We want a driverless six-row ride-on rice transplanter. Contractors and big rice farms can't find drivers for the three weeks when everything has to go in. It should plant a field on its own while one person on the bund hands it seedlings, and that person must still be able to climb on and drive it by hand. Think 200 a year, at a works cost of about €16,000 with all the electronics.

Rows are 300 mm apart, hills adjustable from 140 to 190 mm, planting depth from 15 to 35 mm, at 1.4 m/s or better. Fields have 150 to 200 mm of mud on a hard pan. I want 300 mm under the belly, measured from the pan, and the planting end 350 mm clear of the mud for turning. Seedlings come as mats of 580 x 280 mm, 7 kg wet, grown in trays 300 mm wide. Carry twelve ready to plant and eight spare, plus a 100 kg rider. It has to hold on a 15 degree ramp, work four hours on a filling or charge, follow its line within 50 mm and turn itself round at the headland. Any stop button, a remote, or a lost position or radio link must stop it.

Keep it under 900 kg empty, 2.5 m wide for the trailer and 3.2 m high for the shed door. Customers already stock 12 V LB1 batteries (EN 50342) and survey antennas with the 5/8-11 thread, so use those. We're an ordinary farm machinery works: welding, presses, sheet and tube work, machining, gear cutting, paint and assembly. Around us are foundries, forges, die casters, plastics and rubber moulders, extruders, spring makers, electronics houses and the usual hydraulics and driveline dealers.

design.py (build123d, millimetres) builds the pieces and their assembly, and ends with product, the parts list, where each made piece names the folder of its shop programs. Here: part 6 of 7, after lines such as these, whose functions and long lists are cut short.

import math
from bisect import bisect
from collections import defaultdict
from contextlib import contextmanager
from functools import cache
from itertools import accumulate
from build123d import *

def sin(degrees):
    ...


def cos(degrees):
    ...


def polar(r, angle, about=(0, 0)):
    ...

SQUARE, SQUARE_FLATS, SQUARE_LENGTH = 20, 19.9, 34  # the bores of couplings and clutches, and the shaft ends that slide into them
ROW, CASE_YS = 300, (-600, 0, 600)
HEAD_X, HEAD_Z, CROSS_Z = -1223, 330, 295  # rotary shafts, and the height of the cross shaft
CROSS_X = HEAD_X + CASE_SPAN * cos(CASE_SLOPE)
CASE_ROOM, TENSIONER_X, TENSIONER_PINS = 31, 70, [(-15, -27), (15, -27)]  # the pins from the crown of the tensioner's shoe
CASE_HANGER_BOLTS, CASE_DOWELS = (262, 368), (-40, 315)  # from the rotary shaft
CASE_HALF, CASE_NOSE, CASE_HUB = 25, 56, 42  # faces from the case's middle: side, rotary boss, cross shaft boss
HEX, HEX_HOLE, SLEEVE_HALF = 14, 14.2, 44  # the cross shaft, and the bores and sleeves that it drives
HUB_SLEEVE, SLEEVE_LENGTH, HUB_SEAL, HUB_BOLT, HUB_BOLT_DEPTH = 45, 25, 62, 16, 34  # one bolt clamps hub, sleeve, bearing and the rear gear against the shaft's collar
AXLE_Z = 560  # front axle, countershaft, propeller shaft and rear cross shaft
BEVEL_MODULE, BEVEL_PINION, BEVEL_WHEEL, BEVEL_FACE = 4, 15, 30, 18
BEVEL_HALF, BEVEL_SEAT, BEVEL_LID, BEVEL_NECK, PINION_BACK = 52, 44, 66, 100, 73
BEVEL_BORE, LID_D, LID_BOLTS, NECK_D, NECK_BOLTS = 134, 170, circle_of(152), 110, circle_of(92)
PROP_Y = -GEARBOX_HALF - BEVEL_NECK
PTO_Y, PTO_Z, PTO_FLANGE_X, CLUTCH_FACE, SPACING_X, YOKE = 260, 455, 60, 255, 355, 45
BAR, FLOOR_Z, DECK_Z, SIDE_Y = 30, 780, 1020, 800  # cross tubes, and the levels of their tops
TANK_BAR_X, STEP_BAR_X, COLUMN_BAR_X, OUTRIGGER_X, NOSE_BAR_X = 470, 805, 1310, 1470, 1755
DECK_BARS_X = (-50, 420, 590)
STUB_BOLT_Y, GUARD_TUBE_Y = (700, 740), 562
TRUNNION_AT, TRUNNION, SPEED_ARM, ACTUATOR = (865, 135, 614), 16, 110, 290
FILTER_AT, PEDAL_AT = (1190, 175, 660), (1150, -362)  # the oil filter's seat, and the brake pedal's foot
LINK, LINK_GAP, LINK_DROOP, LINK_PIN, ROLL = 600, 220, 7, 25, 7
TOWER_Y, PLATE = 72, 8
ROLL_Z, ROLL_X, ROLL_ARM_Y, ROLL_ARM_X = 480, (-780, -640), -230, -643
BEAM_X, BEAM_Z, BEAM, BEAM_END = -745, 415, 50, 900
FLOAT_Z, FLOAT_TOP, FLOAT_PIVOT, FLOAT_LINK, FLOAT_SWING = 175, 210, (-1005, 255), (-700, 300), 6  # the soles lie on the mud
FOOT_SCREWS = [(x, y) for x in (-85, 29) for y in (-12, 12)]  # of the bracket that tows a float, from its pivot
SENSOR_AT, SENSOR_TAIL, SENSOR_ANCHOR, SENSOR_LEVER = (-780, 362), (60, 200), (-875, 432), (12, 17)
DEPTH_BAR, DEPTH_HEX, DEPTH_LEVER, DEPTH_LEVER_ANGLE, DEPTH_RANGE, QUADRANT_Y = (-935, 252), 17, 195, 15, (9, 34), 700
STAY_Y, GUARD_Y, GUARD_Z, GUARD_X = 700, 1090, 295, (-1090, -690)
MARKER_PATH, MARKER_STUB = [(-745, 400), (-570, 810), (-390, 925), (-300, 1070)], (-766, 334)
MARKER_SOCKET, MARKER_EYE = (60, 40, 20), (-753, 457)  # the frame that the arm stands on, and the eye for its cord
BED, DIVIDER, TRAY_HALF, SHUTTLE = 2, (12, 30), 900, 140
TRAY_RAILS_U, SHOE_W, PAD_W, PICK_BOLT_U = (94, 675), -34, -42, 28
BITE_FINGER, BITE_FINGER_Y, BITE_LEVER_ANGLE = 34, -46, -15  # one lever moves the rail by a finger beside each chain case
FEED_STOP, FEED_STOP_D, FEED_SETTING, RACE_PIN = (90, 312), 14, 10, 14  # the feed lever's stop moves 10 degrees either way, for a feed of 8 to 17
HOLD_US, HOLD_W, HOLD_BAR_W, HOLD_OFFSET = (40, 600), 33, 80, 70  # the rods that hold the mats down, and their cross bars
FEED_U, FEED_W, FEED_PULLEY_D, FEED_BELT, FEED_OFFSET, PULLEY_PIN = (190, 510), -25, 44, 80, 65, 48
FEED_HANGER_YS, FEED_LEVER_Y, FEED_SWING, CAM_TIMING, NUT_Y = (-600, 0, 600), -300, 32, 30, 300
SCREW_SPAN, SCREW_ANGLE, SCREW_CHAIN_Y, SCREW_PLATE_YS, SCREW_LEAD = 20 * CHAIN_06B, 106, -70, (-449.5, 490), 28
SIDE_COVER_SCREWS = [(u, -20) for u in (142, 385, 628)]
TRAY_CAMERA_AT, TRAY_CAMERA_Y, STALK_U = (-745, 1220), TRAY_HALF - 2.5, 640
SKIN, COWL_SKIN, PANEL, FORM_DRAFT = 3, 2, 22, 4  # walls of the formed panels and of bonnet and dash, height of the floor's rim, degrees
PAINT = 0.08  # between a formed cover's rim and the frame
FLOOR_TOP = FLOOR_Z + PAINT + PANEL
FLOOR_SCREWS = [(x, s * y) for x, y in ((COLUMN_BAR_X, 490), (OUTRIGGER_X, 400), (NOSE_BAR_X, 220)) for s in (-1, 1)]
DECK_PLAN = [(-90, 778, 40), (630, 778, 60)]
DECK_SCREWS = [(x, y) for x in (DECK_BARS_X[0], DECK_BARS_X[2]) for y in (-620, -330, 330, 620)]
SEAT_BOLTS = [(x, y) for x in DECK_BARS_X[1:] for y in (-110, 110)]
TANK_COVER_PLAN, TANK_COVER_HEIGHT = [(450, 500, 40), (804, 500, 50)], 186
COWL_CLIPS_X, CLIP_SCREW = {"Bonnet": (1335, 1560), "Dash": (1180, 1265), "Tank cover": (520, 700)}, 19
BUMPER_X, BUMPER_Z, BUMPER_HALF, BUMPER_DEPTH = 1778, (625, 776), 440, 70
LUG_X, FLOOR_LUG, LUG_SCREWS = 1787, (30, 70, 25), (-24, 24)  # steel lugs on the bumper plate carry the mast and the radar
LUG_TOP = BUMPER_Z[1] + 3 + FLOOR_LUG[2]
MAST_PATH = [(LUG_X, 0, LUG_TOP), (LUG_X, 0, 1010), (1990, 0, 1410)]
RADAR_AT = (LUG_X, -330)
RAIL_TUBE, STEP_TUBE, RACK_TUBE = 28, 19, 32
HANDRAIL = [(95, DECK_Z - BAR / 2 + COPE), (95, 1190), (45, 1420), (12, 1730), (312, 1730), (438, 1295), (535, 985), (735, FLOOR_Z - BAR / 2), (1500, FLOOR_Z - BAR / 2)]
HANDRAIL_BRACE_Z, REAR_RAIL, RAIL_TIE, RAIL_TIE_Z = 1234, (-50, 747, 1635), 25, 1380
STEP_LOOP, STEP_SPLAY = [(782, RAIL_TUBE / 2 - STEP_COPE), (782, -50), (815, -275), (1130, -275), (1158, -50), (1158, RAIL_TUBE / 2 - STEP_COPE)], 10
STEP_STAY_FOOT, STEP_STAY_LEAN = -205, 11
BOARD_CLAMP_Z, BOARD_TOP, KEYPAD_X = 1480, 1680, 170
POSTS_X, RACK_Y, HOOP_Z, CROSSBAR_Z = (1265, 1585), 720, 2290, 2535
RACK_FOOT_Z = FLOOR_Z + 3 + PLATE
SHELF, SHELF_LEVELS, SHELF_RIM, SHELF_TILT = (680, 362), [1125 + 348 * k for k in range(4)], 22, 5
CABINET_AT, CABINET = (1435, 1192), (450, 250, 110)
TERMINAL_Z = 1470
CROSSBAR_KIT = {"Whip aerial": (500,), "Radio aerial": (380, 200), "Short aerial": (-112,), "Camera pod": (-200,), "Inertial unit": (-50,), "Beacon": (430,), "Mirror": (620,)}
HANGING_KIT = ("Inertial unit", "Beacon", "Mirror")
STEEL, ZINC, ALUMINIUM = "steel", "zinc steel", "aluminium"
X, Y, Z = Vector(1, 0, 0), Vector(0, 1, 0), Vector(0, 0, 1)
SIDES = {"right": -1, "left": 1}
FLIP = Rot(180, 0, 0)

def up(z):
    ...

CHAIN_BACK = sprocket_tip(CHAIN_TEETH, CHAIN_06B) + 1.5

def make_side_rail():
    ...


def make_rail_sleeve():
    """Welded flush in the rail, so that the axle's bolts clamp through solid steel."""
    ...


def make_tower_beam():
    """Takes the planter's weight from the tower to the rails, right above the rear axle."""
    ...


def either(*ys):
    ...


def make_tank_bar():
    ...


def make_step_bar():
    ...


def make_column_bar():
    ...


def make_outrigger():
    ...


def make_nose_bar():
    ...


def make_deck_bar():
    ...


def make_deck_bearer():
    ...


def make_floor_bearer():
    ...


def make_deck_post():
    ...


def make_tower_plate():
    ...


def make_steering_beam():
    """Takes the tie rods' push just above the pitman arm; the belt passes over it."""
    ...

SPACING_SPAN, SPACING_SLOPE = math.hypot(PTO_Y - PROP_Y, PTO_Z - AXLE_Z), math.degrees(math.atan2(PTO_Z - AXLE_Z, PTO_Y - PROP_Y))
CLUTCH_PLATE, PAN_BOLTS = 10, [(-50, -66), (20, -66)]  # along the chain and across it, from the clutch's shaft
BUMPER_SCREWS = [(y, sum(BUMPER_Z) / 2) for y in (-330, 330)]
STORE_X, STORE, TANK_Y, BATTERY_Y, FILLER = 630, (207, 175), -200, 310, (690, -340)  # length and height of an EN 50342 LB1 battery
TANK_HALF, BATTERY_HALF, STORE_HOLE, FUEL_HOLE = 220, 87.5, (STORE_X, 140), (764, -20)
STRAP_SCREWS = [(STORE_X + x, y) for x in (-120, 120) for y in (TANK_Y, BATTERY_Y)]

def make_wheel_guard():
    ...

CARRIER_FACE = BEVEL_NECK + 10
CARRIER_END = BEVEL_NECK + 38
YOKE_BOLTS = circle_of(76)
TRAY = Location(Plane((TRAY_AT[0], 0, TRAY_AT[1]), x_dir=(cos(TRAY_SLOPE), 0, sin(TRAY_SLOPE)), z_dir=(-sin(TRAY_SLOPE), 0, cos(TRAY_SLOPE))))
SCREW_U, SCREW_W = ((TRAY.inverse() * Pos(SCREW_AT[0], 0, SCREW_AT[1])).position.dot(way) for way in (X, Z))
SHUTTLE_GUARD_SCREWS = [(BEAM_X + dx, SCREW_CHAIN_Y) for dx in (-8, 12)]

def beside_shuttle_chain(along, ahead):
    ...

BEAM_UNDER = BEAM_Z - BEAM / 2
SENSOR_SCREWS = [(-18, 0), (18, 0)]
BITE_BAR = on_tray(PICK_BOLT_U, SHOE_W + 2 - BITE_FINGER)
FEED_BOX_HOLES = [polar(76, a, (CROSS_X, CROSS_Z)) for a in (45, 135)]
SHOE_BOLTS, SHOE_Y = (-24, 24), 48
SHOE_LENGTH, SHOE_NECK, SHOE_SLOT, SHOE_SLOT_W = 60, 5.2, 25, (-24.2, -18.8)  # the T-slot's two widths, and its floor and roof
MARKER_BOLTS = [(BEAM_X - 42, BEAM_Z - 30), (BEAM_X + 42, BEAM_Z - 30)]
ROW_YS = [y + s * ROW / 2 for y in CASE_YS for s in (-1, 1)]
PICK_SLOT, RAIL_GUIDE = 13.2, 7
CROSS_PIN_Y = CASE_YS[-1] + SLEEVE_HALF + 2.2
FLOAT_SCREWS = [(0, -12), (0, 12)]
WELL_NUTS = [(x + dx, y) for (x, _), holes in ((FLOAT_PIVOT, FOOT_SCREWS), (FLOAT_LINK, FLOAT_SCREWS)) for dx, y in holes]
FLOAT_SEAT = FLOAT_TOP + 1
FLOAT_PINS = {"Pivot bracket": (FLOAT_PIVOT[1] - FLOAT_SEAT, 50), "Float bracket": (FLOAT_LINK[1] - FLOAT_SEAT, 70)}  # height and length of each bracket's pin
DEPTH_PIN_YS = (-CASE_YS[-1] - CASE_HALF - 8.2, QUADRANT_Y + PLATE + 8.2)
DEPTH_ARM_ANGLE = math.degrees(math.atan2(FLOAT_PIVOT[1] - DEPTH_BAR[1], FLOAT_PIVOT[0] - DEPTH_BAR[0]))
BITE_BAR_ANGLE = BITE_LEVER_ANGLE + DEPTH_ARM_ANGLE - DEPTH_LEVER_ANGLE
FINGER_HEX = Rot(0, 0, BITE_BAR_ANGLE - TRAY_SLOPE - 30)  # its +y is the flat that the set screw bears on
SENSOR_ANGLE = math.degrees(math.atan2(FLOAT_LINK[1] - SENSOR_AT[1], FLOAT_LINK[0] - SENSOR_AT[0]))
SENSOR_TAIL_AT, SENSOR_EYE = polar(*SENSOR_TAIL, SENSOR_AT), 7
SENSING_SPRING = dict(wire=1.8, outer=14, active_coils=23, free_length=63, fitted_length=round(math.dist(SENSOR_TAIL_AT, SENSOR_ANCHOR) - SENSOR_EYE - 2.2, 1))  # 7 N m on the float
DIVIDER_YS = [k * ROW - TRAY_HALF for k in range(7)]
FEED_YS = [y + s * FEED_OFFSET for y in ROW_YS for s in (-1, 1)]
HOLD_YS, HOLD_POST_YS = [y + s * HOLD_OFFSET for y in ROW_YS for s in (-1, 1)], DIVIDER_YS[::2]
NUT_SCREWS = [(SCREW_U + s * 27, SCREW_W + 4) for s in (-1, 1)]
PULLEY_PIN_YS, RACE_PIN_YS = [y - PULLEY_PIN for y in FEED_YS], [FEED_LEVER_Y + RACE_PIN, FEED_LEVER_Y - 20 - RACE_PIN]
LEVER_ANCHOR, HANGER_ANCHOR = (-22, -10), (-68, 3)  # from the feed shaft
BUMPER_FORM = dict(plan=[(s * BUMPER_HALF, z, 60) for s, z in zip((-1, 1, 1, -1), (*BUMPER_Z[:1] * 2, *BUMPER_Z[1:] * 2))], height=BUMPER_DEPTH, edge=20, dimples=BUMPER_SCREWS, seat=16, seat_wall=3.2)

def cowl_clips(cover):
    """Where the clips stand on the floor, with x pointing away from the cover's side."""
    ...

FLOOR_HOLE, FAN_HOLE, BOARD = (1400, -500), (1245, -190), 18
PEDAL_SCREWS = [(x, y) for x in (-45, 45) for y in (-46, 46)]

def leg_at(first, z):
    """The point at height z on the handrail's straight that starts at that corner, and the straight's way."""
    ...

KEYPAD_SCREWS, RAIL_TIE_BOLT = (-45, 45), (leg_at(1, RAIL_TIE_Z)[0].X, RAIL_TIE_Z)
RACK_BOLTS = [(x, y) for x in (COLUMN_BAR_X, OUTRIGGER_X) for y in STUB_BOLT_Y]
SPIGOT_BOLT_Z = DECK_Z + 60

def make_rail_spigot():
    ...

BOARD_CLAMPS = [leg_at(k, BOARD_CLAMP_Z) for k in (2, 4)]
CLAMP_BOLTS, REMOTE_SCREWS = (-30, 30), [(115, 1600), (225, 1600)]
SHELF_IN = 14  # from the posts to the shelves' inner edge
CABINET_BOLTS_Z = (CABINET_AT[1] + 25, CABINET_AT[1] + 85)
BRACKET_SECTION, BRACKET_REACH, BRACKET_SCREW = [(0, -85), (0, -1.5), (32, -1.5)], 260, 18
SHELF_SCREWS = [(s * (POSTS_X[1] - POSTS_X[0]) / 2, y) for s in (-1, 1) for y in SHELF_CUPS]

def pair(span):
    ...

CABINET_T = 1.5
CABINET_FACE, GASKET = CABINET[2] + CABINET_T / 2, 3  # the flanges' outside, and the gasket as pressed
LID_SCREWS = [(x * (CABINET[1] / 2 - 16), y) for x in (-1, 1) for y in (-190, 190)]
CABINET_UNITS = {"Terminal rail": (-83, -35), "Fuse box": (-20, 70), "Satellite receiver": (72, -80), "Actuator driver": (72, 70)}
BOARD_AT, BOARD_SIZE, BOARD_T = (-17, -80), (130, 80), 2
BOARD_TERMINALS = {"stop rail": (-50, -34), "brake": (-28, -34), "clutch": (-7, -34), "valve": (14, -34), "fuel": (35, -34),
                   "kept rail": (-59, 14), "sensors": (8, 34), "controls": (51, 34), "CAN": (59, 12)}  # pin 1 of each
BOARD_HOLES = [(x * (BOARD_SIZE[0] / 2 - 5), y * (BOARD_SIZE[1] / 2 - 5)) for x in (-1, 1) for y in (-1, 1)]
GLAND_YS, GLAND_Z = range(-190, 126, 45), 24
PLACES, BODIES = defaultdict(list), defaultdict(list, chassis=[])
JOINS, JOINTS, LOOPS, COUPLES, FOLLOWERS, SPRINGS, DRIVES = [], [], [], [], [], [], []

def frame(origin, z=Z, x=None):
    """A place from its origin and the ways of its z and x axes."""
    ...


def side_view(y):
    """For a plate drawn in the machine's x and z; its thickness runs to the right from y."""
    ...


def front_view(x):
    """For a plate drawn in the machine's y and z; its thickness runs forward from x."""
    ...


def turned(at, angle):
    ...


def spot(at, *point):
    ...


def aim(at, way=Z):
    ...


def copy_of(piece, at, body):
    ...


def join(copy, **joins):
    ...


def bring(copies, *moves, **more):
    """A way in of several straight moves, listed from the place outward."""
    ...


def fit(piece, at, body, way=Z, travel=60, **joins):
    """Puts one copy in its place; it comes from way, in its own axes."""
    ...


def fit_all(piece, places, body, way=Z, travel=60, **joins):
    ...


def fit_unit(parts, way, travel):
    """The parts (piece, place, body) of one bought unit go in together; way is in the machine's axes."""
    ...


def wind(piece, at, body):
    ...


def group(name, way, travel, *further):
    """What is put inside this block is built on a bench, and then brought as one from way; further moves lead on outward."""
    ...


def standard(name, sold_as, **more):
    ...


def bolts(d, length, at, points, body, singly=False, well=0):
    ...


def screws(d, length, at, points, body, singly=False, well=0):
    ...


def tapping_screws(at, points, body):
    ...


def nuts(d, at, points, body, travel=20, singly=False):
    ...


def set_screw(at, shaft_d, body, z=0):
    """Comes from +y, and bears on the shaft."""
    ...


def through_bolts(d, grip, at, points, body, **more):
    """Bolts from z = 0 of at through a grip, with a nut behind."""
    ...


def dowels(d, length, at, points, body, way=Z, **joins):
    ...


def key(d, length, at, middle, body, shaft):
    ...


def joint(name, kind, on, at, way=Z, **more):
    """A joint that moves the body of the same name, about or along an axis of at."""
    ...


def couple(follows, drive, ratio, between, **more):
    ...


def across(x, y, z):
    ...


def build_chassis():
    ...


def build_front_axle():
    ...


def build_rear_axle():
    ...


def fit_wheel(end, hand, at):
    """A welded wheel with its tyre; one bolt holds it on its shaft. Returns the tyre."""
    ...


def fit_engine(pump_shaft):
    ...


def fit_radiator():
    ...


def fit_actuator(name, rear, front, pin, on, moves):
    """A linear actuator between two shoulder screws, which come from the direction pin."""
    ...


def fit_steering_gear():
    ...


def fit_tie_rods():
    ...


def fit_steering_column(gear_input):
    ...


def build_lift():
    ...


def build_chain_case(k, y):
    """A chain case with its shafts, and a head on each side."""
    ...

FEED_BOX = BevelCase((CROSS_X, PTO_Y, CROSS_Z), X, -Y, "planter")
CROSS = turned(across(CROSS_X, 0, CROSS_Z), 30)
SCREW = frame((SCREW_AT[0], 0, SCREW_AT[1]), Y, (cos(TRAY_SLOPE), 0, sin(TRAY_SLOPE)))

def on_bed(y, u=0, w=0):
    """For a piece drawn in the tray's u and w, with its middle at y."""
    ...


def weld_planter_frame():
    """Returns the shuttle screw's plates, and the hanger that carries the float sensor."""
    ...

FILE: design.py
def build_planting_drive():
    """Three chain cases and the feed box on the cross shaft."""
    box, cases = FEED_BOX, {}
    with group("planting drive", -Z, 150):
        with group("chain case 2", Z, 0):
            cases[0] = build_chain_case(1, 0)
        cross_shaft = fit("Cross shaft", CROSS, "cross shaft", Z, 720)
        driver = fit("Shuttle sprocket", CROSS * up(SCREW_CHAIN_Y), "cross shaft", -Z, 610)
        set_screw(CROSS, HEX, "cross shaft", SCREW_CHAIN_Y + 11)
        with group("feed box", Y, 540):
            box.put_case()
            with group("feed pinion", aim(box.pinion_at), 70):
                box.put_pinion("Pinion shaft", "feed pinion")
            bolts(8, 25, box.pinion_at * up(CARRIER_FACE), NECK_BOLTS, "planter")
            fit("Companion flange", box.pinion_at * up(CARRIER_END + 4), "feed pinion", Z, 45)
            set_screw(box.pinion_at, SQUARE_FLATS, "feed pinion", CARRIER_END + 16)
            with group("feed box sleeve", -Y, 140):
                sleeve = fit("Feed box sleeve", box.wheel_at, "cross shaft")
                box.put_wheel(sleeve, "cross shaft", 90, keys=1)
            box.put_cover(1, sleeve, "cross shaft", 25)
            box.put_cover(-1, sleeve, "cross shaft", 25, bolted=False)
            lid = box.at * up(BEVEL_LID)
            shared = [(p.X, p.Y) for x, z in FEED_BOX_HOLES for p in [(lid.inverse() * Pos(x, 0, z)).position]]
            bolts(8, 30, lid, [p for p in LID_BOLTS if min(math.dist(p, q) for q in shared) > 1], "planter")
        for k in (0, 2):
            with group(f"chain case {k + 1}", Y * (k - 1), 110):
                cases[CASE_YS[k]] = build_chain_case(k, CASE_YS[k])
        dowels(4, 30, CROSS * Rot(-90, 0, 0) * up(-15), [(0, y) for y in either(CROSS_PIN_Y)], "cross shaft", press=cross_shaft)
    bolts(8, 30, lid * up(6), shared, "planter")
    for at in cases.values():
        through_bolts(8, 2 * CASE_HALF + 12, at * FLIP * up(CASE_HALF + 6), [(x, 0) for x in CASE_HANGER_BOLTS], "planter")
    joint("cross shaft", "hinge", "planter", CROSS)
    joint("feed pinion", "hinge", "planter", box.pinion_at)
    couple("cross shaft", "feed pinion", BEVEL_PINION / BEVEL_WHEEL, [box.wheel, box.pinion])
    return driver


def fit_shuttle_screw(plates, driver):
    """Returns the two cams that work the mat feed."""
    body = "shuttle screw"
    with group(body, aim(TRAY), 60):
        screw, nut = fit_unit([("Reversing screw", SCREW, body), ("Pawl nut", on_bed(NUT_Y, SCREW_U, SCREW_W), "tray")], (0, 1, 0), 60)
        driven = fit("Screw sprocket", SCREW * up(SCREW_CHAIN_Y), body, -Z, 400)
        timed = [turned(SCREW, -CAM_TIMING) * up(FEED_LEVER_Y + s * SHUTTLE) for s in (1, -1)]
        cams = [fit("Feed cam", at, body, -Z, 320) for at in timed]
        collar = SCREW * up(SCREW_PLATE_YS[1] - PLATE / 2 - 14.3)  # it and the far cam locate the screw
        fit("Screw collar", collar, body, Z, 35)
        for at in (SCREW * up(SCREW_CHAIN_Y + 11), *timed, collar * up(7)):
            set_screw(at, 20, body)
    for y, plate in zip(SCREW_PLATE_YS, plates):
        fit("Screw bush", SCREW * up(y - PLATE / 2), "planter", Z * math.copysign(1, y), 16, press=plate)
    chain = wind("Shuttle chain", frame((CROSS_X, SCREW_CHAIN_Y, CROSS_Z), Y, (cos(SCREW_ANGLE), 0, sin(SCREW_ANGLE))), "planter")
    x, z = beside_shuttle_chain(SCREW_SPAN / 2, -CHAIN_BACK)
    slack = frame((x, -CASE_HALF - 6, z), -Y, (-cos(SCREW_ANGLE), 0, -sin(SCREW_ANGLE)))  # the rear run
    fit_all("Tensioner spacer", [slack * Pos(pin) for pin in TENSIONER_PINS], "planter", Z, 40)
    fit("Chain tensioner", slack * up(40), "planter", Z, 40)
    bolts(6, 60, slack * up(50), TENSIONER_PINS, "planter")
    fit("Shuttle chain guard", Pos(), "planter", Vector(-cos(SCREW_ANGLE), 0, -sin(SCREW_ANGLE)), 190)
    through_bolts(6, BEAM + 2, up(BEAM_UNDER - 2) * FLIP, [(x, -y) for x, y in SHUTTLE_GUARD_SCREWS], "planter")
    joint(body, "hinge", "planter", SCREW)
    couple(body, "cross shaft", None, [driven, driver], belt=chain)
    couple("tray", body, SCREW_LEAD / 360, [nut, screw], unit=True)
    return cams


def build_tray(cams):
    body, shafts = "tray", ("feed shaft", "idler shaft")
    shoes = [(TRAY_RAILS_U[0], y + SHOE_Y) for y in CASE_YS] + [(TRAY_RAILS_U[1], y) for y in either(STAY_Y - 22)]
    fit("Pick-off rail", TRAY, "planter", Z, 80)
    fit_all("Rail guide", [TRAY * Pos(PICK_BOLT_U, y, SHOE_W) for y in CASE_YS], "planter", Z, 20)
    bolts(8, 16, TRAY * up(SHOE_W + RAIL_GUIDE), [(PICK_BOLT_U, y) for y in CASE_YS], "planter")
    with group("tray", aim(TRAY), 130):
        bed = fit("Tray bed", TRAY, body)
        dividers = fit_all("Lane divider", [TRAY * Pos(0, y) for y in DIVIDER_YS], body, weld=bed)
        fit_all("Tray rail", [TRAY * Pos(u, 0) for u in TRAY_RAILS_U], body, -Z, weld=bed)
        hangers = {y: fit(piece, on_bed(y), body, -Y, weld=bed)
                   for piece, ys in (("Shaft hanger", FEED_HANGER_YS), ("Lever hanger", [FEED_LEVER_Y - 20]), ("Nut fork", [NUT_Y]), ("Tray cheek", either(TRAY_HALF + 3)))
                   for y in ys}
        for y, divider in zip(either(TRAY_CAMERA_Y), (dividers[0], dividers[-1])):
            fit("Camera stalk", Pos(0, y), body, weld=divider)
        lever_at = on_bed(FEED_LEVER_Y, FEED_U[0], FEED_W)
        for y, hanger in hangers.items():
            if y != NUT_Y:
                fit_all("Feed bush", [on_bed(y + 3, u, FEED_W) for u in FEED_U[y == FEED_LEVER_Y - 20:]], body, Z, 10, press=hanger)
        backstop, _ = fit_unit([("Freewheel", lever_at * up(20), body), ("Freewheel race", lever_at * up(20) * FLIP, shafts[0])], (0, -1, 0), 20)
        join(backstop, press=hangers[FEED_LEVER_Y - 20])
        fit("Spring anchor", lever_at * Pos(*HANGER_ANCHOR, 20) * FLIP, body, Z, 12, press=hangers[FEED_LEVER_Y - 20])
        with group("feed lever", aim(TRAY, -Z), 60):
            freewheel, race = fit_unit([("Freewheel", lever_at, "feed lever"), ("Freewheel race", lever_at, shafts[0])], (0, 1, 0), 20)
            lever = fit("Feed lever", lever_at, "feed lever", Z, 20, press=freewheel)
            fit("Spring anchor", lever_at * Pos(*LEVER_ANCHOR), "feed lever", Z, 12, press=lever)
        stop_at = lever_at * Pos(polar(*FEED_STOP))
        fit("Feed stop", stop_at * up(17) * FLIP, body, Z, 30)
        for k, y in enumerate(FEED_YS):  # each belt is stretched over its two loose pulleys, and the shafts are threaded through them afterwards
            with group(f"feed belt {k + 1}", aim(TRAY, -Z), 55):
                pulleys = [fit("Feed pulley", on_bed(y, u, FEED_W), name) for u, name in zip(FEED_U, shafts)]
                belt = wind("Feed belt", on_bed(y + FEED_BELT / 2, FEED_U[0], FEED_W), body)
        fit("Clamp knob", stop_at * up(23), body, Z, 20)
        for u, name in zip(FEED_U, shafts):
            collars = [turned(on_bed(y + 6, u, FEED_W), 180) for y in either(TRAY_HALF - 6.2)]
            fit_all("Shaft collar", collars, name, Y, 50)
            shaft = fit("Feed shaft", on_bed(0, u, FEED_W), name, Z, 2 * TRAY_HALF + 20)
            dowels(4, 30, TRAY * Pos(u, 0, FEED_W - 15), [(0, y) for y in PULLEY_PIN_YS + RACE_PIN_YS * (name == shafts[0])], name, -Z, press=shaft)
            for collar in collars:
                set_screw(collar, 15, name, 6)
        fixed, moving = (Vector(spot(lever_at, *anchor, 10)) for anchor in (HANGER_ANCHOR, LEVER_ANCHOR))
        pull = (moving - fixed).normalized() * 2
        spring = fit("Feed spring", frame(fixed + pull, pull, Y), body, -Y, 30)
        SPRINGS.append({"copy": spring, "from": [body, spot(Pos(fixed + pull))], "to": ["feed lever", spot(Pos(moving - pull))]})
        for u, y in sorted(shoes, key=lambda shoe: abs(shoe[1])):
            fit("Tray shoe", on_bed(y, u), "planter", Z * (-1 if y > 0 else 1), TRAY_HALF + 10 + SHOE_LENGTH / 2 - abs(y))
    for u, y in shoes:
        bolts(6, 25, TRAY * Pos(u, y, PAD_W) * FLIP, [(du, 0) for du in SHOE_BOLTS], "planter")
    bolts(6, 16, on_bed(NUT_Y) * up(-3) * FLIP, [(u, -w) for u, w in NUT_SCREWS], body, True)
    for hand, side in SIDES.items():
        at = on_bed(side * (TRAY_HALF + 6)) * (Pos() if side < 0 else FLIP)
        fit(f"Tray side {hand}", at, body, Z, 20)
        screws(6, 12, at * up(SKIN), [(u, -side * w) for u, w in SIDE_COVER_SCREWS], body)
    fit_all("Mat camera", [Pos(TRAY_CAMERA_AT[0], y, TRAY_CAMERA_AT[1]) for y in either(TRAY_CAMERA_Y)], body, Z, 25)
    joint(body, "slide", "planter", on_bed(0, TRAY_RAILS_U[0], -20), -Z, range=[-SHUTTLE, SHUTTLE])
    joint("feed lever", "hinge", body, lever_at, range=[0, FEED_SWING])
    joint(shafts[0], "hinge", body, lever_at)
    joint(shafts[1], "hinge", body, on_bed(0, FEED_U[1], FEED_W))
    FOLLOWERS.append({"joint": "feed lever", "between": [lever, *cams], "toward": -1})
    couple(shafts[0], "feed lever", 1, [race, freewheel], unit=True)  # on the working stroke; on the return the clutch runs free
    couple(shafts[1], shafts[0], None, pulleys[::-1], belt=belt)
    return bed


def load_tray(bed):
    """The mats, and the frame that holds them down."""
    fit_all("Seedling mats", [TRAY * Pos(0, y) for y in ROW_YS], "tray", travel=130, rests=bed)
    posts = [(u, y) for u in HOLD_US for y in HOLD_POST_YS]
    fit_all("Hold-down spacer", [TRAY * Pos(u, y, DIVIDER[1]) for u, y in posts], "tray", travel=100)
    with group("hold-down frame", aim(TRAY), 100):
        first = fit("Hold-down bar", TRAY * Pos(HOLD_US[0], 0, HOLD_BAR_W), "tray")
        rods = fit_all("Hold-down rod", [TRAY * Pos(0, y) for y in HOLD_YS], "tray", -Z, weld=first)
        fit("Hold-down bar", TRAY * Pos(HOLD_US[1], 0, HOLD_BAR_W), "tray", weld=rods)
    bolts(6, 70, TRAY * up(HOLD_BAR_W + 4), posts, "tray")


def fit_depth_lever():
    """The bar runs through all the hangers, and carries an arm for each float."""
    body, (x, z), rearward = "planter", DEPTH_BAR, (cos(DEPTH_ARM_ANGLE), 0, sin(DEPTH_ARM_ANGLE))
    for y in CASE_YS:
        for side in SIDES.values():
            fit("Depth bush", frame((x, y + side * CASE_HALF, z), Y * side, rearward), body, -Z, 12)
        fit("Depth arm", turned(frame((x, y, z), Vector(rearward).cross(-Y), rearward), -90), body, -Z, 50)
    lever = side_view(QUADRANT_Y + 6 + PLATE) * Pos(x, z) * Rot(0, 0, DEPTH_LEVER_ANGLE)
    axis = frame((x, 0, z), Y, rearward)
    bar = fit("Depth bar", axis, body, Z, 2 * QUADRANT_Y)
    fit("Depth lever", lever, body, -Z, 25)
    dowels(4, 30, axis * Rot(-90, 0, 0) * up(-15), [(0, -y) for y in DEPTH_PIN_YS], body, -Z, press=bar)
    fit("Clamp knob", lever * Pos(DEPTH_LEVER, 0, PLATE + 6), body, Z, 17)


def fit_bite_lever():
    """The bar runs through the hangers under the pick-off rail, and moves it by three fingers."""
    body, (x, z) = "planter", BITE_BAR
    axis = side_view(0) * Pos(x, z) * Rot(0, 0, BITE_BAR_ANGLE)
    fingers = [frame((x, y + BITE_FINGER_Y, z), -Y, aim(TRAY)) for y in CASE_YS]
    for finger in fingers:
        fit("Bite finger", finger, body, -X, 20)
    bar = fit("Depth bar", axis, body, Z, 2 * QUADRANT_Y)
    for finger in fingers:
        set_screw(finger * FINGER_HEX, DEPTH_HEX, body)
    lever = side_view(-QUADRANT_Y - 6) * Pos(x, z) * Rot(0, 0, BITE_LEVER_ANGLE)
    fit("Depth lever", lever, body, Z, 25)
    dowels(4, 30, axis * Rot(-90, 0, 0) * up(-15), [(0, -y) for y in DEPTH_PIN_YS], body, Z, press=bar)
    fit("Clamp knob", lever * Pos(DEPTH_LEVER, 0, -6) * FLIP, body, Z, 17)


def fit_floats():
    for k, y in sorted(enumerate(CASE_YS), key=lambda float_at: abs(float_at[1])):
        name, side = f"float {k + 1}", 1 if y >= 0 else -1
        rear, front = (Pos(x, y, FLOAT_SEAT) for x, _ in (FLOAT_PIVOT, FLOAT_LINK))
        with group(name, -Z, 110):
            shell = fit("Float", Pos(0, y), name)
            fit_all("Well nut", [Pos(x, y + dy, FLOAT_TOP) for x, dy in WELL_NUTS], name, Z, 20, snap=shell)
            fit("Pivot bracket", turned(rear, 90), name, Z, 20)
            screws(5, 16, rear * up(3), FOOT_SCREWS, name, well=50)
            fit("Float bracket", turned(front, 90), name, Z, 20)
            screws(5, 16, front * up(3), FLOAT_SCREWS, name, well=100)
        for pin, (x, z), (_, length) in zip(("Pivot pin", "Float pin"), (FLOAT_PIVOT, FLOAT_LINK), FLOAT_PINS.values()):
            at = frame((x, y - side * length / 2, z), Y * side)
            fit(pin, at, name, Z, 150)
            nuts(8, at * FLIP, [(0, 0)], name)
        joint(name, "hinge", "planter", across(FLOAT_PIVOT[0], y, FLOAT_PIVOT[1]), range=[-FLOAT_SWING, FLOAT_SWING], holds_by="load")


def fit_float_sensor(hanger):
    """On the middle case's left hanger."""
    body, (x, z) = "sensor lever", SENSOR_AT
    seat = across(x, CASE_HALF, z)
    at = turned(seat, -SENSOR_ANGLE)
    bring([copy_of("Float sensor", seat, "planter"), copy_of("Float sensor shaft", at, body)], Y * -20, X * 140)
    screws(5, 16, seat * up(6), SENSOR_SCREWS, "planter")
    fixed, moving = (Vector(px, CASE_HALF + sum(SENSOR_LEVER) / 2, pz) for px, pz in (SENSOR_ANCHOR, SENSOR_TAIL_AT))
    fit("Spring anchor", frame(fixed, Y) * up(-10), "planter", Z, 12, press=hanger)
    fit("Sensor lever", at, body, Z, 20)
    fit("Wide washer", at * up(SENSOR_LEVER[1]), body, Z, 10)
    bolts(6, 12, at * up(SENSOR_LEVER[1] + 1.6), [(0, 0)], body)
    hooked = frame(fixed, moving - fixed, Y) * up(2)
    spring = fit("Sensing spring", hooked, "planter", X, 30)
    SPRINGS.append({"copy": spring, "from": ["planter", spot(hooked)], "to": [body, spot(hooked, 0, 0, SENSING_SPRING["fitted_length"])]})
    joint(body, "hinge", "planter", seat * up(-10))
    LOOPS.append({"type": "slot", "between": [body, "float 2"], "at": spot(at, math.dist(SENSOR_AT, FLOAT_LINK), 0, sum(SENSOR_LEVER) / 2), "axis": [0, 1, 0], "along": aim(at, X)})


def fit_markers():
    for hand, side in SIDES.items():
        y = side * (BEAM_END + 2 * PLATE)
        with group(f"marker {hand}", Y * side, 30):
            foot = fit("Marker foot", side_view(y - side * PLATE / 2 + PLATE / 2), "planter")
            arm = fit("Marker arm", Pos(0, y + side * 9.5), "planter", Y * side, weld=foot)
            (x0, z0), (x1, z1) = MARKER_PATH[:2]
            root = frame((x0, y, z0), -Y, (x1 - x0, 0, z1 - z0))
            fit("Marker socket", root * Pos(-MARKER_SOCKET[0] / 2, 0, -MARKER_SOCKET[2] * (side > 0)), "planter", Z * -side, weld=[foot, arm])
            fit("Marker stub", frame((MARKER_STUB[0], y + side * 8, MARKER_STUB[1]), -X), "planter", Y, weld=foot)
            x, z = MARKER_PATH[-1]
            fit("Marker pin", Pos(x - 8, y + side * 27, z - 12) * Rot(0, -5, 0), "planter", Y * side, weld=arm)
        bolts(8, 16, frame((0, y, 0), Y * side), [(x, -side * z) for x, z in MARKER_BOLTS], "planter")


def build_planter(roll, rear_yoke):
    with group("planter", -X, 200):
        plates, sensor_hanger = weld_planter_frame()
        driver = build_planting_drive()
    bolts(8, 16, rear_yoke * up(YOKE - 8) * FLIP, YOKE_BOLTS, "feed pinion", True)
    end = roll * up(15 + ROLL_X[1] - ROLL_X[0] + 0.6)
    fit("Hub washer", end, "hitch", Z, 8)
    bolts(HUB_BOLT, 40, end * up(10), [(0, 0)], "hitch")
    joint("planter", "hinge", "hitch", roll, -Z, range=[-ROLL, ROLL])
    x = ROLL_ARM_X - 10
    actuator = fit_actuator("roll", (x, ROLL_ARM_Y, ROLL_Z), (x, ROLL_ARM_Y, ROLL_Z + ACTUATOR), -X, "planter", "hitch")
    DRIVES.append({"joint": "planter", "by": actuator, "rated": 340, "peak": 340, "speed": 6, "brake": True})
    bed = build_tray(fit_shuttle_screw(plates, driver))
    fit_bite_lever()
    fit_depth_lever()
    fit_floats()
    fit_float_sensor(sensor_hanger)
    fit_markers()
    return bed


def fit_planter_drive_line(sprocket_wheel):
    """Spacing chain, clutch and cardan shaft."""
    at = frame((PTO_FLANGE_X, PTO_Y, PTO_Z), X)
    _, spindle = fit_unit([("Clutch housing", at, "chassis"), ("Clutch shaft", at, "clutch")], (-1, 0, 0), 70)
    bolts(8, 25, at * up(CLUTCH_FACE + CLUTCH_PLATE), NECK_BOLTS, "chassis")
    key(25, 28, at, SPACING_X - PTO_FLANGE_X, "clutch", spindle)
    with group("change wheel", X, 45):
        small = fit("Spacing sprocket small", at * up(SPACING_X - PTO_FLANGE_X), "clutch")
        set_screw(at, 25, "clutch", SPACING_X - PTO_FLANGE_X + 10)
    chain = wind("Spacing chain", frame((SPACING_X, PROP_Y, AXLE_Z), X, (0, PTO_Y - PROP_Y, PTO_Z - AXLE_Z)), "chassis")
    plate = turned(at * up(CLUTCH_FACE), SPACING_SLOPE)
    fit("Chain pan", Pos(PTO_FLANGE_X + CLUTCH_FACE + CLUTCH_PLATE, PTO_Y, PTO_Z) * Rot(SPACING_SLOPE, 0, 0), "chassis", -Z, 70)
    through_bolts(6, CLUTCH_PLATE + 2, plate * FLIP, [(x, -y) for x, y in PAN_BOLTS], "chassis")
    front, rear = at.position - X * YOKE, FEED_BOX.at.position + X * (CARRIER_END + 40 + YOKE)
    way = (rear - front).normalized()
    front_yoke, rear_yoke = frame(front, X, Y), frame(rear, -X, Y)
    tube_at, bar_at = (frame(p, w, Y.cross(way)) for p, w in ((front, way), (rear, -way)))
    fit_unit([("Flange yoke", front_yoke, "clutch"), ("Cardan cross", frame(front, way, Y), "front cross"), ("Cardan tube", tube_at, "cardan tube"),
              ("Cardan bar", bar_at, "cardan bar"), ("Cardan cross", frame(rear, way, Y), "rear cross"), ("Flange yoke", rear_yoke, "feed pinion")], (-1, 0, 0), 100)
    bolts(8, 16, front_yoke * up(YOKE - 8) * FLIP, YOKE_BOLTS, "clutch", True)
    joint("clutch", "hinge", "chassis", at * up(90))
    joint("front cross", "hinge", "clutch", front_yoke, X)
    joint("cardan tube", "hinge", "front cross", tube_at, X)
    joint("cardan bar", "slide", "cardan tube", tube_at * up(330))
    joint("rear cross", "hinge", "cardan bar", bar_at, X)
    LOOPS.extend({"between": ["rear cross", "feed pinion"], "at": spot(rear_yoke, x, 0, 0), "axis": [0, 1, 0]} for x in (-23, 23))
    couple("clutch", "propeller shaft", None, [small, sprocket_wheel], belt=chain)
    return rear_yoke


# ---------------------------------------------------------------- body
def fit_side_frame(hand, side):
    """Handrail, step and deck rail, welded together; four stubs slide into the cross tubes."""
    body, at, bar_z, deck_z = "chassis", Pos(0, side * SIDE_Y), FLOOR_Z - BAR / 2, DECK_Z - BAR / 2
    with group(f"side frame {hand}", Y * side, 120):
        rail = fit("Handrail", at, body)
        deck_rail = fit("Deck rail", at, body, -X, 480, weld=rail)
        brace = copy_of("Handrail brace", at, body)
        bring([brace], leg_at(1, HANDRAIL_BRACE_Z)[1] * -140, Y * side * 60)
        join(brace, weld=rail)
        for xs, z, tube_to in (((STEP_BAR_X, OUTRIGGER_X), bar_z, rail), (DECK_BARS_X[:2], deck_z, deck_rail)):
            fit_all("Rail stub", [frame((x, side * (STUB_BOLT_Y[0] - 20), z), Y * side) for x in xs], body, -Z, weld=tube_to)
        hung = at * up(bar_z) * Rot(side * STEP_SPLAY, 0, 0) * up(-RAIL_TUBE / 2)
        loop = fit("Step loop", hung, body, -Z, weld=rail)
        (x0, z), (x1, _) = STEP_LOOP[2:4]
        fit("Step tread", hung * Pos((x0 + x1) / 2, 0, z + STEP_TUBE / 2), body, weld=loop)
        (x2, z2), (x3, z3) = STEP_LOOP[3:5]
        lean = math.atan2(x3 - x2, z3 - z2)
        foot = x2 + (STEP_STAY_FOOT - z2) * math.tan(lean) - STEP_TUBE / 2 / math.cos(lean)
        fit("Step stay", hung * Pos(foot, 0, STEP_STAY_FOOT) * Rot(0, -STEP_STAY_LEAN, 0) * Pos(-7, 0), body, Y * side, 30, weld=[rail, loop])
        fit("Deck gusset", at * side_view(0) * Pos(0, deck_z - RAIL_TUBE / 2), body, -Y, weld=deck_rail)
        fit("Marker rod", frame((HANDRAIL[-1][0] - 45, side * SIDE_Y, bar_z - RAIL_TUBE / 2 - 7), X), body, -Z, weld=rail)
        for end, way, tube_to in (((DECK_PLAN[0][0], 0, deck_z), -X, deck_rail), ((HANDRAIL[-1][0], 0, bar_z), X, rail)):
            fit("Tube plug", at * frame(end, way), body, Z, 20, press=tube_to)
        if side < 0:
            pad_at = frame((KEYPAD_X, -SIDE_Y - RAIL_TUBE / 2, HANDRAIL[3][1]), -Y)
            fit("Keypad", pad_at, body, Z, 20)
            bolts(6, 45, pad_at * up(-RAIL_TUBE) * FLIP, [(x, 0) for x in KEYPAD_SCREWS], body, well=60)
    through_bolts(8, BAR, up(DECK_Z), [(x, side * STUB_BOLT_Y[0]) for x in DECK_BARS_X[:2]], body)
    fit("Platform", up(FLOOR_Z) if side > 0 else up(FLOOR_Z + 3) * FLIP, body, Z * side, 20)
    through_bolts(8, BAR + 3, up(FLOOR_Z + 3), [(STEP_BAR_X, side * STUB_BOLT_Y[0])], body)


def fit_rail_board(side):
    body, inner = "chassis", SIDE_Y - RAIL_TUBE / 2
    fit("Rail board", side_view(side * (inner - 1.5) + 1.5), body, Z * side, 20)
    for point, way in BOARD_CLAMPS:
        saddle = frame(point + Y * side * inner, Y * side, way.cross(Y))
        fit("Board clamp", saddle, body, Z, 35)
        through_bolts(6, 6, saddle * up(3), [(x, 0) for x in CLAMP_BOLTS], body)
    if side > 0:
        (x0, z), (x1, _) = REMOTE_SCREWS
        box = frame(((x0 + x1) / 2, inner - 3, z), -Y, -X)
        fit("Remote receiver", box, body, Z, 20)
        bolts(6, 12, box * up(-3) * FLIP, pair(x1 - x0), body)


def fit_cover(piece, at, clips, way, travel):
    with group(piece.lower(), way, travel):
        cover = fit(piece, at, "chassis")
        for clip in clips:
            fit("Cowl clip", clip, "chassis", X, 10, glue=cover)
    return [(clip * Pos(CLIP_SCREW, 0)).position for clip in clips]


def fit_stores():
    level = up(FLOOR_Z + 3)
    for piece, y in (("Fuel tank", TANK_Y), ("Battery", BATTERY_Y)):
        fit(piece, level * Pos(STORE_X, y), "chassis", X, 250)
        fit("Strap", level * Pos(STORE_X, y), "chassis", Y, 250)
    through_bolts(6, 5, level * up(2), STRAP_SCREWS, "chassis")
    fit("Cable gland", level * Pos(*FUEL_HOLE), "chassis", Z, 12)  # grips the fuel line
    fit("Gland nut", Pos(*FUEL_HOLE, FLOOR_Z) * FLIP, "chassis", Z, 10)
    clips = [turned(level * Pos(x, side * TANK_COVER_PLAN[0][1]), side * 90) for x in COWL_CLIPS_X["Tank cover"] for side in (-1, 1)]
    feet = fit_cover("Tank cover", level * up(PAINT), clips, (1, 0, 0.12), 370)
    fit("Filler neck", level * Pos(*FILLER, STORE[1]), "chassis", Z, 30)
    screws(5, 12, level * up(2), [(p.X, p.Y) for p in feet], "chassis")
    nuts(5, up(FLOOR_Z) * FLIP, [(p.X, -p.Y) for p in feet], "chassis", 10)


def fit_floor():
    body, top = "chassis", up(FLOOR_TOP)
    fit("Floor board", up(FLOOR_Z), body, Z, 330)
    floor = fit("Floor", up(FLOOR_Z + PAINT), body, Z, 330)
    with group("mast", Z, 25):
        mast = fit("Centre mast", Pos(), body)
        fit(standard("Nut M8", "ISO4032 M8"), Pos(MAST_PATH[0]), body, -Z, 30)
        fit("Mast tip", frame(MAST_PATH[-1], Vector(MAST_PATH[-1]) - Vector(MAST_PATH[-2])), body, Z, 30, press=mast)
    fit("Obstacle radar", Pos(*RADAR_AT, LUG_TOP), body, Z, 20)
    bolts(8, 25, Pos(*RADAR_AT, LUG_TOP + PLATE), [(0, y) for y in LUG_SCREWS], body, True)
    fit("Brake pedal", top * Pos(*PEDAL_AT), body, Z, 20)
    tapping_screws(top * Pos(*PEDAL_AT, 2), PEDAL_SCREWS, body)
    through_bolts(6, BAR + PAINT + SKIN, up(FLOOR_Z + PAINT + SKIN), FLOOR_SCREWS, body, singly=True)
    fit("Bumper", front_view(BUMPER_X + PAINT), body, Z, 70)
    screws(6, 12, front_view(BUMPER_X + PAINT + BUMPER_FORM["seat_wall"]), BUMPER_SCREWS, body)
    return floor


def fit_deck(bars):
    body, seat_level = "chassis", up(DECK_Z - BAR) * FLIP
    fit("Deck board", up(DECK_Z), body, Z, 30, rests=bars)
    deck = fit("Deck", up(DECK_Z), body, Z, 120)
    bolts(6, 45, up(DECK_Z + SKIN), DECK_SCREWS, body)
    for row, travel in ((DECK_SCREWS[:4], 70), (DECK_SCREWS[4:], 13)):
        nuts(6, seat_level, row, body, travel, True)
    seat = fit("Seat", Pos(), body, Z, 70)
    nuts(8, seat_level, [(x, -y) for x, y in SEAT_BOLTS[:2]], body, 14, True)
    for x, y in SEAT_BOLTS[2:]:  # these come in over the tank cover
        bring([copy_of("Lock nut M8", seat_level * Pos(x, -y), body)], Z * -11, X * 260)
    with group("rear rail", Z, 120):
        rail = fit("Rear rail", Pos(REAR_RAIL[0], 0), body)
        for side in SIDES.values():
            fit("Rail tie", frame((RAIL_TIE_BOLT[0] + 20, side * (REAR_RAIL[1] + (RAIL_TUBE + RAIL_TIE) / 2), RAIL_TIE_Z), -X), body, X * side, weld=rail)
    through_bolts(6, RAIL_TUBE, front_view(REAR_RAIL[0] + RAIL_TUBE / 2), [(y, SPIGOT_BOLT_Z) for y in either(REAR_RAIL[1])], body)
    for side in SIDES.values():
        through_bolts(6, RAIL_TUBE + RAIL_TIE, frame((RAIL_TIE_BOLT[0], side * (SIDE_Y + RAIL_TUBE / 2), RAIL_TIE_Z), Y * side), [(0, 0)], body)
    return deck, seat

def fit_rack(hand, side):
    body, y, rear = "chassis", side * RACK_Y, POSTS_X[0]
    seat = lambda x, z: Pos(x, y + side * RACK_TUBE / 2, z) * Rot(side * SHELF_TILT, 0, 0)
    with group(f"rack {hand}", Z, 30):
        foot = fit("Rack foot", Pos(0, y, RACK_FOOT_Z - PLATE), body)
        post = fit("Rack post", Pos(rear, y, RACK_FOOT_Z), body, weld=foot)
        fit("Post cap", Pos(rear, y, CROSSBAR_Z), body, weld=post)
        hoop = fit("Rack hoop", Pos(0, y), body, X, 130, weld=[foot, post])
        for x, upright in zip(POSTS_X, (post, hoop)):
            fit_all(f"Shelf bracket {hand}", [seat(x, z) for z in SHELF_LEVELS], body, Y * side, weld=upright)
        if side < 0:
            screen = across(rear - 110, y + RACK_TUBE / 2, TERMINAL_Z)
            fit("Terminal plate", screen, body, weld=post)
            fit("Terminal", screen * up(4), body, Z, 20)
            bolts(6, 12, screen * FLIP, pair(75), body)
    through_bolts(8, PLATE + 3 + BAR, up(RACK_FOOT_Z), [(x, side * y) for x, y in RACK_BOLTS], body)
    shelves = []
    for z in SHELF_LEVELS:
        at = turned(seat(sum(POSTS_X) / 2 + BRACKET_SCREW, z) * Pos(0, side * SHELF_IN), 90 - 90 * side)
        shelves.append(fit("Shelf", at, body, Z, 20))
        through_bolts(6, SKIN + 3, at * up(SKIN), SHELF_SCREWS, body, well=45)
    return shelves


CABINET_BACK = frame((CABINET_AT[0], RACK_TUBE / 2 - RACK_Y, CABINET_AT[1]), Y, Z)
BOARD_SEAT = turned(CABINET_BACK * Pos(*BOARD_AT, CABINET_T), -90)


def fit_cabinet():
    body, at = "chassis", CABINET_BACK
    with group("cabinet", Y, 30):
        box = fit("Cabinet", at, body)
        for side in SIDES.values():
            fit("Cabinet end", at * Pos(0, side * (CABINET[0] + CABINET_T) / 2 + CABINET_T / 2) * Rot(90, 0, 0), body, Z * -side, 20, weld=box)
        walls = [at * Pos(-(CABINET[1] + CABINET_T) / 2, y, GLAND_Z) * Rot(0, -90, 0) for y in GLAND_YS]
        fit_all("Cable gland", walls, body, Z, 12)
        fit_all("Gland nut", [wall * up(-CABINET_T) * FLIP for wall in walls], body, Z, 40)
        for piece, (x, y) in reversed(CABINET_UNITS.items()):
            place = turned(at * Pos(x, y), 90)
            bring([copy_of(piece, place * up(CABINET_T), body)], *[Z * -25] * (x > 0), Y * 120)
            screws(6, 12, place * FLIP, pair(70), body)
        board = BOARD_SEAT
        fit_all("Board spacer", [board * Pos(x, y) for x, y in BOARD_HOLES], body, Z, 20)
        screws(3, 6, board * up(-CABINET_T) * FLIP, BOARD_HOLES, body)
        fit("Controller board", board * up(12), body, Z, 20)
        screws(3, 6, board * up(12 + BOARD_T), BOARD_HOLES, body)
    through_bolts(6, RACK_TUBE + CABINET_T, side_view(-RACK_Y - RACK_TUBE / 2), [(x, z) for x in POSTS_X for z in CABINET_BOLTS_Z], body, singly=True)
    with group("cabinet lid", Y, 40):
        lid = fit("Cabinet lid", at, body)
        fit("Lid gasket", at * up(CABINET_FACE), body, -Z, 30, glue=lid)
    tapping_screws(at * up(CABINET_FACE + GASKET + CABINET_T), LID_SCREWS, body)


def fit_crossbar():
    body, x = "chassis", POSTS_X[0]
    top, under = Pos(x, 0, CROSSBAR_Z + BAR), Pos(x, 0, CROSSBAR_Z) * FLIP
    with group("crossbar", Z, 30):
        fit("Crossbar", across(x, -RACK_Y - 22, CROSSBAR_Z + BAR / 2), body)
        for piece, ys in CROSSBAR_KIT.items():
            base, back = (under, top) if piece in HANGING_KIT else (top, under)
            for y in ys:
                fit(piece, Pos(0, y) * base, body, Z, BAR + 15)
                nuts(8, Pos(0, y) * back, [(0, 0)], body, 14)
    fit_all("Antenna adapter", [top * Pos(0, y) for y in either(RACK_Y)], body, Z, 55)
    fit_all("Satellite antenna", [top * Pos(0, y, 50) for y in either(RACK_Y)], body, Z, 20)


# ---------------------------------------------------------------- harness and hoses
def cable(d, *points, finish="black rubber"):
    """Points are (x, y, z) on the chassis or (body, x, y, z); a way may be added as a last item."""
    stops = [(p[0], p[1:]) if isinstance(p[0], str) else ("chassis", p) for p in points]
    spots = [Vector(*p[:3]) for _, p in stops]
    through = []
    for k, (body, p) in enumerate(stops):
        legs = [(b - a).normalized() for a, b in zip(spots[max(k - 1, 0):k + 1], spots[max(k - 1, 0) + 1:k + 2])]
        way = p[3] if len(p) > 3 else sum(legs, Vector()).normalized()
        through.append([body, spot(Pos(spots[k])), spot(Pos(way))])
    return {"d": d, "finish": finish, "through": through}


def from_cabinet(gland, dx=0, dy=0, rise=30):
    """Down from the cabinet's terminal rail through one of its glands."""
    x, y, z = CABINET_AT[0] + GLAND_YS[gland] + dx, RACK_TUBE / 2 - RACK_Y + GLAND_Z + dy, CABINET_AT[1] - CABINET[1] / 2
    return [(x, y, z + rise, -Z), (x, y, z - 22, -Z)]


def under_floor(dx, dy, lane, z=642):
    """Through the floor, and in under the right rail, between the axle's hanger and the steering beam's."""
    x, y = FLOOR_HOLE[0] + dx, FLOOR_HOLE[1] + dy
    return [(x, y - 30, 930), (x, y, 815, -Z), (x, y, 780, -Z), (1320 - lane, -370, z + 20), (1280 - lane, -262, z, Y)]


def wire_cabinet():
    """From the terminal rail to the board and the units. Points are (up, forward, inward) from the middle of the cabinet's back."""
    def wire(d, *points, **more):
        return cable(d, *(spot(CABINET_BACK, *p) for p in points), **more)

    def mouth(name, dx, dy):
        x, y = BOARD_TERMINALS[name]
        return BOARD_AT[0] + y + dy, BOARD_AT[1] - x - dx, 19

    rail, lead = CABINET_UNITS["Terminal rail"][0], "#b8322a rubber"
    wires = [wire(4, (rail + 12, end[1], 19), end) for name in list(BOARD_TERMINALS)[:5] for end in [mouth(name, 2.5, -3)]]
    wires.append(wire(4, (-20, 10, 19), (-10, -5, 19), mouth("kept rail", -3, -2.5), finish=lead))
    wires.append(wire(4, (rail + 12, -160, 19), (-20, -160, 19), (0, -154, 19), mouth("CAN", 3, 5)))
    for x, y, _ in (mouth(name, -18, 0) for name in ("sensors", "controls")):
        wires.append(wire(5, (rail, y, 43.5), (rail + 15, y, 62), (x - 15, y, 55), (x, y, 35), (x, y, 24)))
    wires.append(wire(8, (rail + 12, 100, 22), (-55, 100, 22), finish=lead))
    wires.append(wire(6, (15, 70, 20), (32, 70, 20), finish=lead))
    wires += [wire(6, (rail, y, 43.5), (rail + 20, y, 68), (45, y, 68), (65, y, depth + CABINET_T)) for y, depth in ((-120, 42), (45, 34))]
    return wires


def to_valve(y):
    return [(805, y, 735, -X), (470, y, 738, -X), (400, y, 800), (335, y, 940), (285, y - 4, 960, -X)]


def lay_cables():
    box_y, lead = -TOWER_Y - PLATE, "#b8322a rubber"
    cables = [
        cable(10, (700, 239.5, 944, -Y), (690, 180, 925), (640, 147, 810, -Z), (640, 147, 765, -Z), (700, -100, 730), (805, -170, 732, X), (1150, -160, 732),
              (1290, -120, 730, X), (1337, -120, 730, X), finish=lead),  # to the starter, unfused
        cable(10, (560, 239.5, 944, -Y), (540, 190, 920), (500, 225, 840), (510, 300, 800), (510, 310, 790)),
        cable(8, (1640, 90, 700, X), (1705, 90, 660), (1770, 90, 640, X)),  # the engine's earth strap, past its rubber mounts
        cable(9, *from_cabinet(6), *under_floor(10, -8, 40), (1210, -200, 660), (1150, -186, 720), (805, -186, 735, -X), (690, -130, 712), (622, 133, 755, Z), (622, 133, 810, Z),
              (680, 185, 900), (712, 222.5, 925, Y), finish=lead),  # from the fuse on the battery
        cable(9, *from_cabinet(7), (1440, -525, 925), (1417, -500, 815, -Z), (1417, -500, 770, -Z), (1325, -390, 642), (1250, -262, 624, Y), (1200, -196, 642),
              (1145, -186, 706), (805, -186, 722, -X), (690, -134, 698), (622, 149, 755, Z), (622, 149, 810, Z), (600, 185, 910),
              (565, 241.1, 944, Vector(-5, 7, 0).normalized())),  # the cabinet's return to the battery
        cable(6, *from_cabinet(5, 2, 3.2), (1435, -630, 900), (1350, -520, 840), (1305, -405, 826), (1250, -366, 820), (1200, -362, 820, -X)),
        cable(7, *from_cabinet(4, -3.6), *under_floor(10, 8, 0), (1298, -180, 665), (1340, -80, 712)),
        cable(6, *from_cabinet(4, 3.6), *under_floor(0, 14, 14), (1262, -208, 672), (*FAN_HOLE, 760, Z), (*FAN_HOLE, 815, Z), (1238, -130, 900), (1238, -48, 970, Y)),  # the fan
        cable(5, *from_cabinet(5, -4), *under_floor(0, -15, 26), (1248, -150, 655), (1240, -32, 670, Y)),
        cable(13, *from_cabinet(3), *under_floor(-10, 0, 10, 668), (1250, -214, 685), (1190, -205, 715), (805, -205, 725, -X), (520, -205, 722, -X), (420, -170, 770), (350, -110, 930),
              (285, box_y - 20, 960, -X)),
        cable(6, *from_cabinet(5, 2, -3.2), (1580, -580, 900), (1720, -400, 860), (1763, -330, 870, X)),
        cable(9, *from_cabinet(1, -2.5), (1230, -520, 1010), (1090, -310, 1150), (955, -130, 1275), (915, -25, 1310), (950, 0, 1320, X)),
        cable(4, *from_cabinet(1, 4.8), (1235, -505, 1010), (1110, -300, 1170), (1030, -110, 1270), (1036, -24, 1273)),
        cable(6, *from_cabinet(0, -3.5), (1200, -650, 1030), (1165, -675, 1150), (1155, -680, 1392, Z)),
        cable(6, *from_cabinet(0, 3.5), (1215, -665, 900), (1140, -770, 792, -X), (790, -778, 792, -X), (700, -822, 820), (530, -822, 1010), (425, -824, 1300),
              (300, -828, 1490), (215, -835, 1590), (195, -835, 1648, Z)),
        # from the junction box
        cable(6, (270, box_y - 12, 935, -Z), (330, -125, 830), (430, -140, 728), (780, -140, 712), (865, -146, 706), (905, -110, 705, Y)),
        cable(5, (270, box_y - 28, 935, -Z), (335, -140, 830), (430, -122, 715), (560, -60, 722), (690, 125, 700), (800.5, 150, 694.5, X)),  # the bypass valve
        cable(7, (255, box_y - 12, 935, -Z), (320, -108, 820), (430, -105, 728), (540, -90, 715), (630, 80, 640), (675, 187, 580, Y)),
        cable(6, (240, box_y - 12, 935, -Z), (280, -65, 875, Y), (320, 70, 860, Y), (300, 170, 770), (255, 215, 620), (240, 260, 503, -Z)),
        cable(6, (225, box_y - 12, 935, -Z), (212, -65, 895, Y), (205, 75, 895, Y), (120, 112, 905), (95, 108, 935), (120, 100, 960, X)),
        cable(6, (210, box_y - 28, 935, -Z), (215, -150, 850), (225, -330, 800), (215, -385, 700), (189, -386, 625)),
        cable(6, (225, box_y - 28, 935, -Z), (250, -100, 820), (255, -65, 815, Y), (255, 90, 815, Y), (235, 330, 800), (215, 385, 700), (189, 386, 625)),
        cable(6, (240, box_y - 28, 935, -Z), (235, -65, 860, Y), (235, 110, 880, Y), (230, 400, 960), (170, 790, 970), (150, 828, 1020), (155, 770, 1120), (170, 750, 1440, Z)),
        cable(4, (285, box_y - 32, 974, X), (400, -125, 940), (STORE_X - STORE[0] / 2, -140, 920, X)),  # the fuel gauge's sender
        # fuel, coolant and exhaust
        cable(9, (733.5, -20, 835, X), (*FUEL_HOLE, 800, -Z), (*FUEL_HOLE, 772, -Z), (810, -45, 735, X), (900, -78, 756), (1100, -80, 745), (1280, -88, 735), (1328, -62, 738), (1365, -30, 790),
              (1400, -30, 800, X)),
        cable(26, (1349, -60, 1145, X), (1382, -60, 1145, X), (1462, -60, 1112), (1495, -60, 1032, -Z)),
        cable(26, (1349, 60, 795, X), (1400, 60, 795, X)),
        cable(28, (1405, -110, 945, -Y), (1408, -162, 921), (1412, -182, 860, -Z), (1425, -190, 780), (1490, -208, 660), (1530, -208, 520, -Z), finish=STEEL),
        # oil: gearbox to filter (bore 25), and from there to the hydrostatic unit's charge pump (16) and to the gear pump (19), all under 1 m/s;
        # on to the steering booster, to the lift valve and back to the gearbox; valve to cylinder
        cable(34, (1013.8, 102, 476, X), (1069, 104, 491), (1110, 110, 532), (1125, 115, 590, Z), (1125, 115, 615, Z)),
        cable(24, (1155, 155, 662, -X), (967.5, 155, 690, -X)),
        cable(28, (1225, 135, 660, X), (1312, 152, 690), (1388, 182, 770, Vector(18, 8, 20).normalized())),
        cable(12, (1450, 196, 820, Z), (1438, 188, 855), (1409, 168, 870), (1380, 148, 855), (1366, 138, 815), (1352, 112, 750), (1305, 100, 712), (1262, 78, 695), (1245, 32, 690, -Y)),
        cable(12, (1235, 32, 655, Y), (1200, 90, 690), (1100, 111, 762), (905, 104, 765, -X), *to_valve(111)),
        cable(12, (978, 84, 660.5, Y), (995, 112, 700), (975, 92, 752), (905, 86, 765, -X), *to_valve(96)),
        cable(12, (215, 100, 935, -Z), (215, 65, 845, -Y), (110, 0, 835), ("cylinder", -40, 0, 775), ("cylinder", -72, 0, 705)),
        cable(4, (195, box_y - 12, 935, -Z), (200, -65, 830, Y), (120, -25, 815), ("cylinder", -30, -55, 740), ("cylinder", -85, -32.5, 662, Y)),  # the cylinder's sensor
    ]
    for k, (d, tail) in enumerate([
            (7, [("hitch", -560, -160, 810), ("roll actuator", -610, -275, 720), ("roll actuator", -650, -272, 662), ("roll actuator", -653, -247, 650, Y)]),
            (4, [("hitch", -580, -130, 760), ("hitch", -612, -128, 560), ("planter", -632, -100, 410), ("planter", -645, -30, 372), ("planter", -690, 12, 368, -X),
                 ("planter", SENSOR_AT[0] + 25, 12, 368, -X)]),
            # the cameras' cables reach the tray through a free loop, which takes up its stroke
            *((5, [("planter", -520, -135 - 4 * s, 850), ("planter", -440, -90, 830 + 5 * s), ("tray", -340 + 5 * s, -20, 930), ("tray", -385 + 5 * s, 0, 1090),
                   ("tray", -440, s * 120, 1110), ("tray", -480, s * 450, 1010), ("tray", -530, s * 880, 920), ("tray", -590, s * 932, 915),
                   ("tray", -680, s * 930, 970), ("tray", -722, s * 915, 1080), ("tray", -715, s * 900, 1228, Z)]) for s in (-1, 1))]):
        y = box_y - 32 - 8 * k
        cables.append(cable(d, (175, box_y - 8 - 8 * k, 950, -X), (60, y, 915), ("upper link", -150, y, 870), ("upper link", -400, y, 835), *tail))
    x, top = POSTS_X[0], CROSSBAR_Z + BAR
    ends = [(x - 42, y, top + 44) for y in either(RACK_Y)]
    ends += [(x - {"Camera pod": 35, "Inertial unit": 40, "Beacon": 10}.get(piece, 14), y, CROSSBAR_Z - 12 if piece in HANGING_KIT else top + 12)
             for piece, ys in CROSSBAR_KIT.items() if piece != "Mirror" for y in ys]
    for k, (ex, ey, ez) in enumerate(ends):
        dx, dy = 4.1 * (k % 3 - 1), 4.1 * (k // 3 - 1)
        post = (x - 25 + dx, -RACK_Y - 8 + dy)
        along = [(x - 23 + dx, y, top - 15 + dy, Y) for y in (70 - RACK_Y, ey - 70)] if k else []
        cables.append(cable(4, *from_cabinet(2, dx, dy), (1300, -668 + dy, 1010 + dx), (1245 + dx, -682 + dy, 1020), (*post, 1100, Z), (*post, CROSSBAR_Z - 90, Z), *along,
                            (ex - 22, ey - 12, ez - 14), (ex, ey, ez)))
    return cables + wire_cabinet()


if __name__ == "__main__":
    deck_bars = build_chassis()
    steering_gear = fit_steering_gear()
    front_hubs, spacing_sprocket, pump_shaft = build_front_axle()
    rear_hubs = build_rear_axle()
    engine = fit_engine(pump_shaft)
    fit_tie_rods()
    eye = Vector(TRUNNION_AT) + Vector(0, SPEED_ARM, -TRUNNION - PLATE - 10)
    speed_actuator = fit_actuator("speed", eye - X * ACTUATOR, eye, -Z, "chassis", "speed lever")
    tray_bed = build_planter(build_lift(), fit_planter_drive_line(spacing_sprocket))
    tyres = {f"{end.lower()} wheel {hand}": fit_wheel(end, hand, hubs[hand]) for end, hubs in (("Front", front_hubs), ("Rear", rear_hubs)) for hand in SIDES}
    fit_stores()
    floor = fit_floor()
    fit_radiator()
    for cover in ("Bonnet", "Dash"):
        tapping_screws(up(FLOOR_TOP + 2), [(p.X, p.Y) for p in fit_cover(cover, Pos(), cowl_clips(cover), Z, 500)], "chassis")
    fit_steering_column(steering_gear)
    shelves = []
    for hand, side in SIDES.items():
        fit_side_frame(hand, side)
        shelves += fit_rack(hand, side)
    deck, seat = fit_deck(deck_bars)
    for side in SIDES.values():
        fit_rail_board(side)
    fit_cabinet()
    fit_crossbar()
    fit("Wire basket", Pos(937, -435, FLOOR_TOP), "chassis", rests=floor)
    fit("Spare mat", Pos(135, -450, DECK_Z + PANEL), "chassis", rests=deck)
    load_tray(tray_bed)
    # The engine drives all four wheels; their torque is listed on one of them
    DRIVES += [{"joint": "rear wheel right", "by": list(engine), "rated": 2400, "peak": 2800, "speed": 228, "brake": True},
               {"joint": "speed lever", "by": speed_actuator, "rated": 27, "peak": 27, "speed": 18}]

    assembly = Compound(children=[
        *[at * make_step_bar() for at in PLACES["Step bar"]],  # Step bar
        *[at * make_side_rail() for at in PLACES["Side rail"]],  # Side rail
        *[at * make_tank_bar() for at in PLACES["Tank bar"]],  # Tank bar
        *[at * make_column_bar() for at in PLACES["Column bar"]],  # Column bar
        *[at * make_nose_bar() for at in PLACES["Nose bar"]],  # Nose bar
        *[at * make_rail_sleeve() for at in PLACES["Rail sleeve"]],  # Rail sleeve
        *[at * make_floor_bearer() for at in PLACES["Floor bearer"]],  # Floor bearer
        *[at * make_outrigger() for at in PLACES["Outrigger"]],  # Outrigger
        *[at * make_deck_post() for at in PLACES["Deck post"]],  # Deck post
        *[at * make_deck_bar() for at in PLACES["Deck bar"]],  # Deck bar
        *[at * make_deck_bearer() for at in PLACES["Deck bearer"]],  # Deck bearer
        *[at * make_rail_spigot() for at in PLACES["Rail spigot"]],  # Rail spigot
        *[at * make_tower_plate() for at in PLACES["Tower plate"]],  # Tower plate
        *[at * make_tower_beam() for at in PLACES["Tower beam"]],  # Tower beam
        *[at * make_wheel_guard() for at in PLACES["Wheel guard"]],  # Wheel guard
        *[at * make_steering_beam() for at in PLACES["Steering beam"]],  # Steering beam
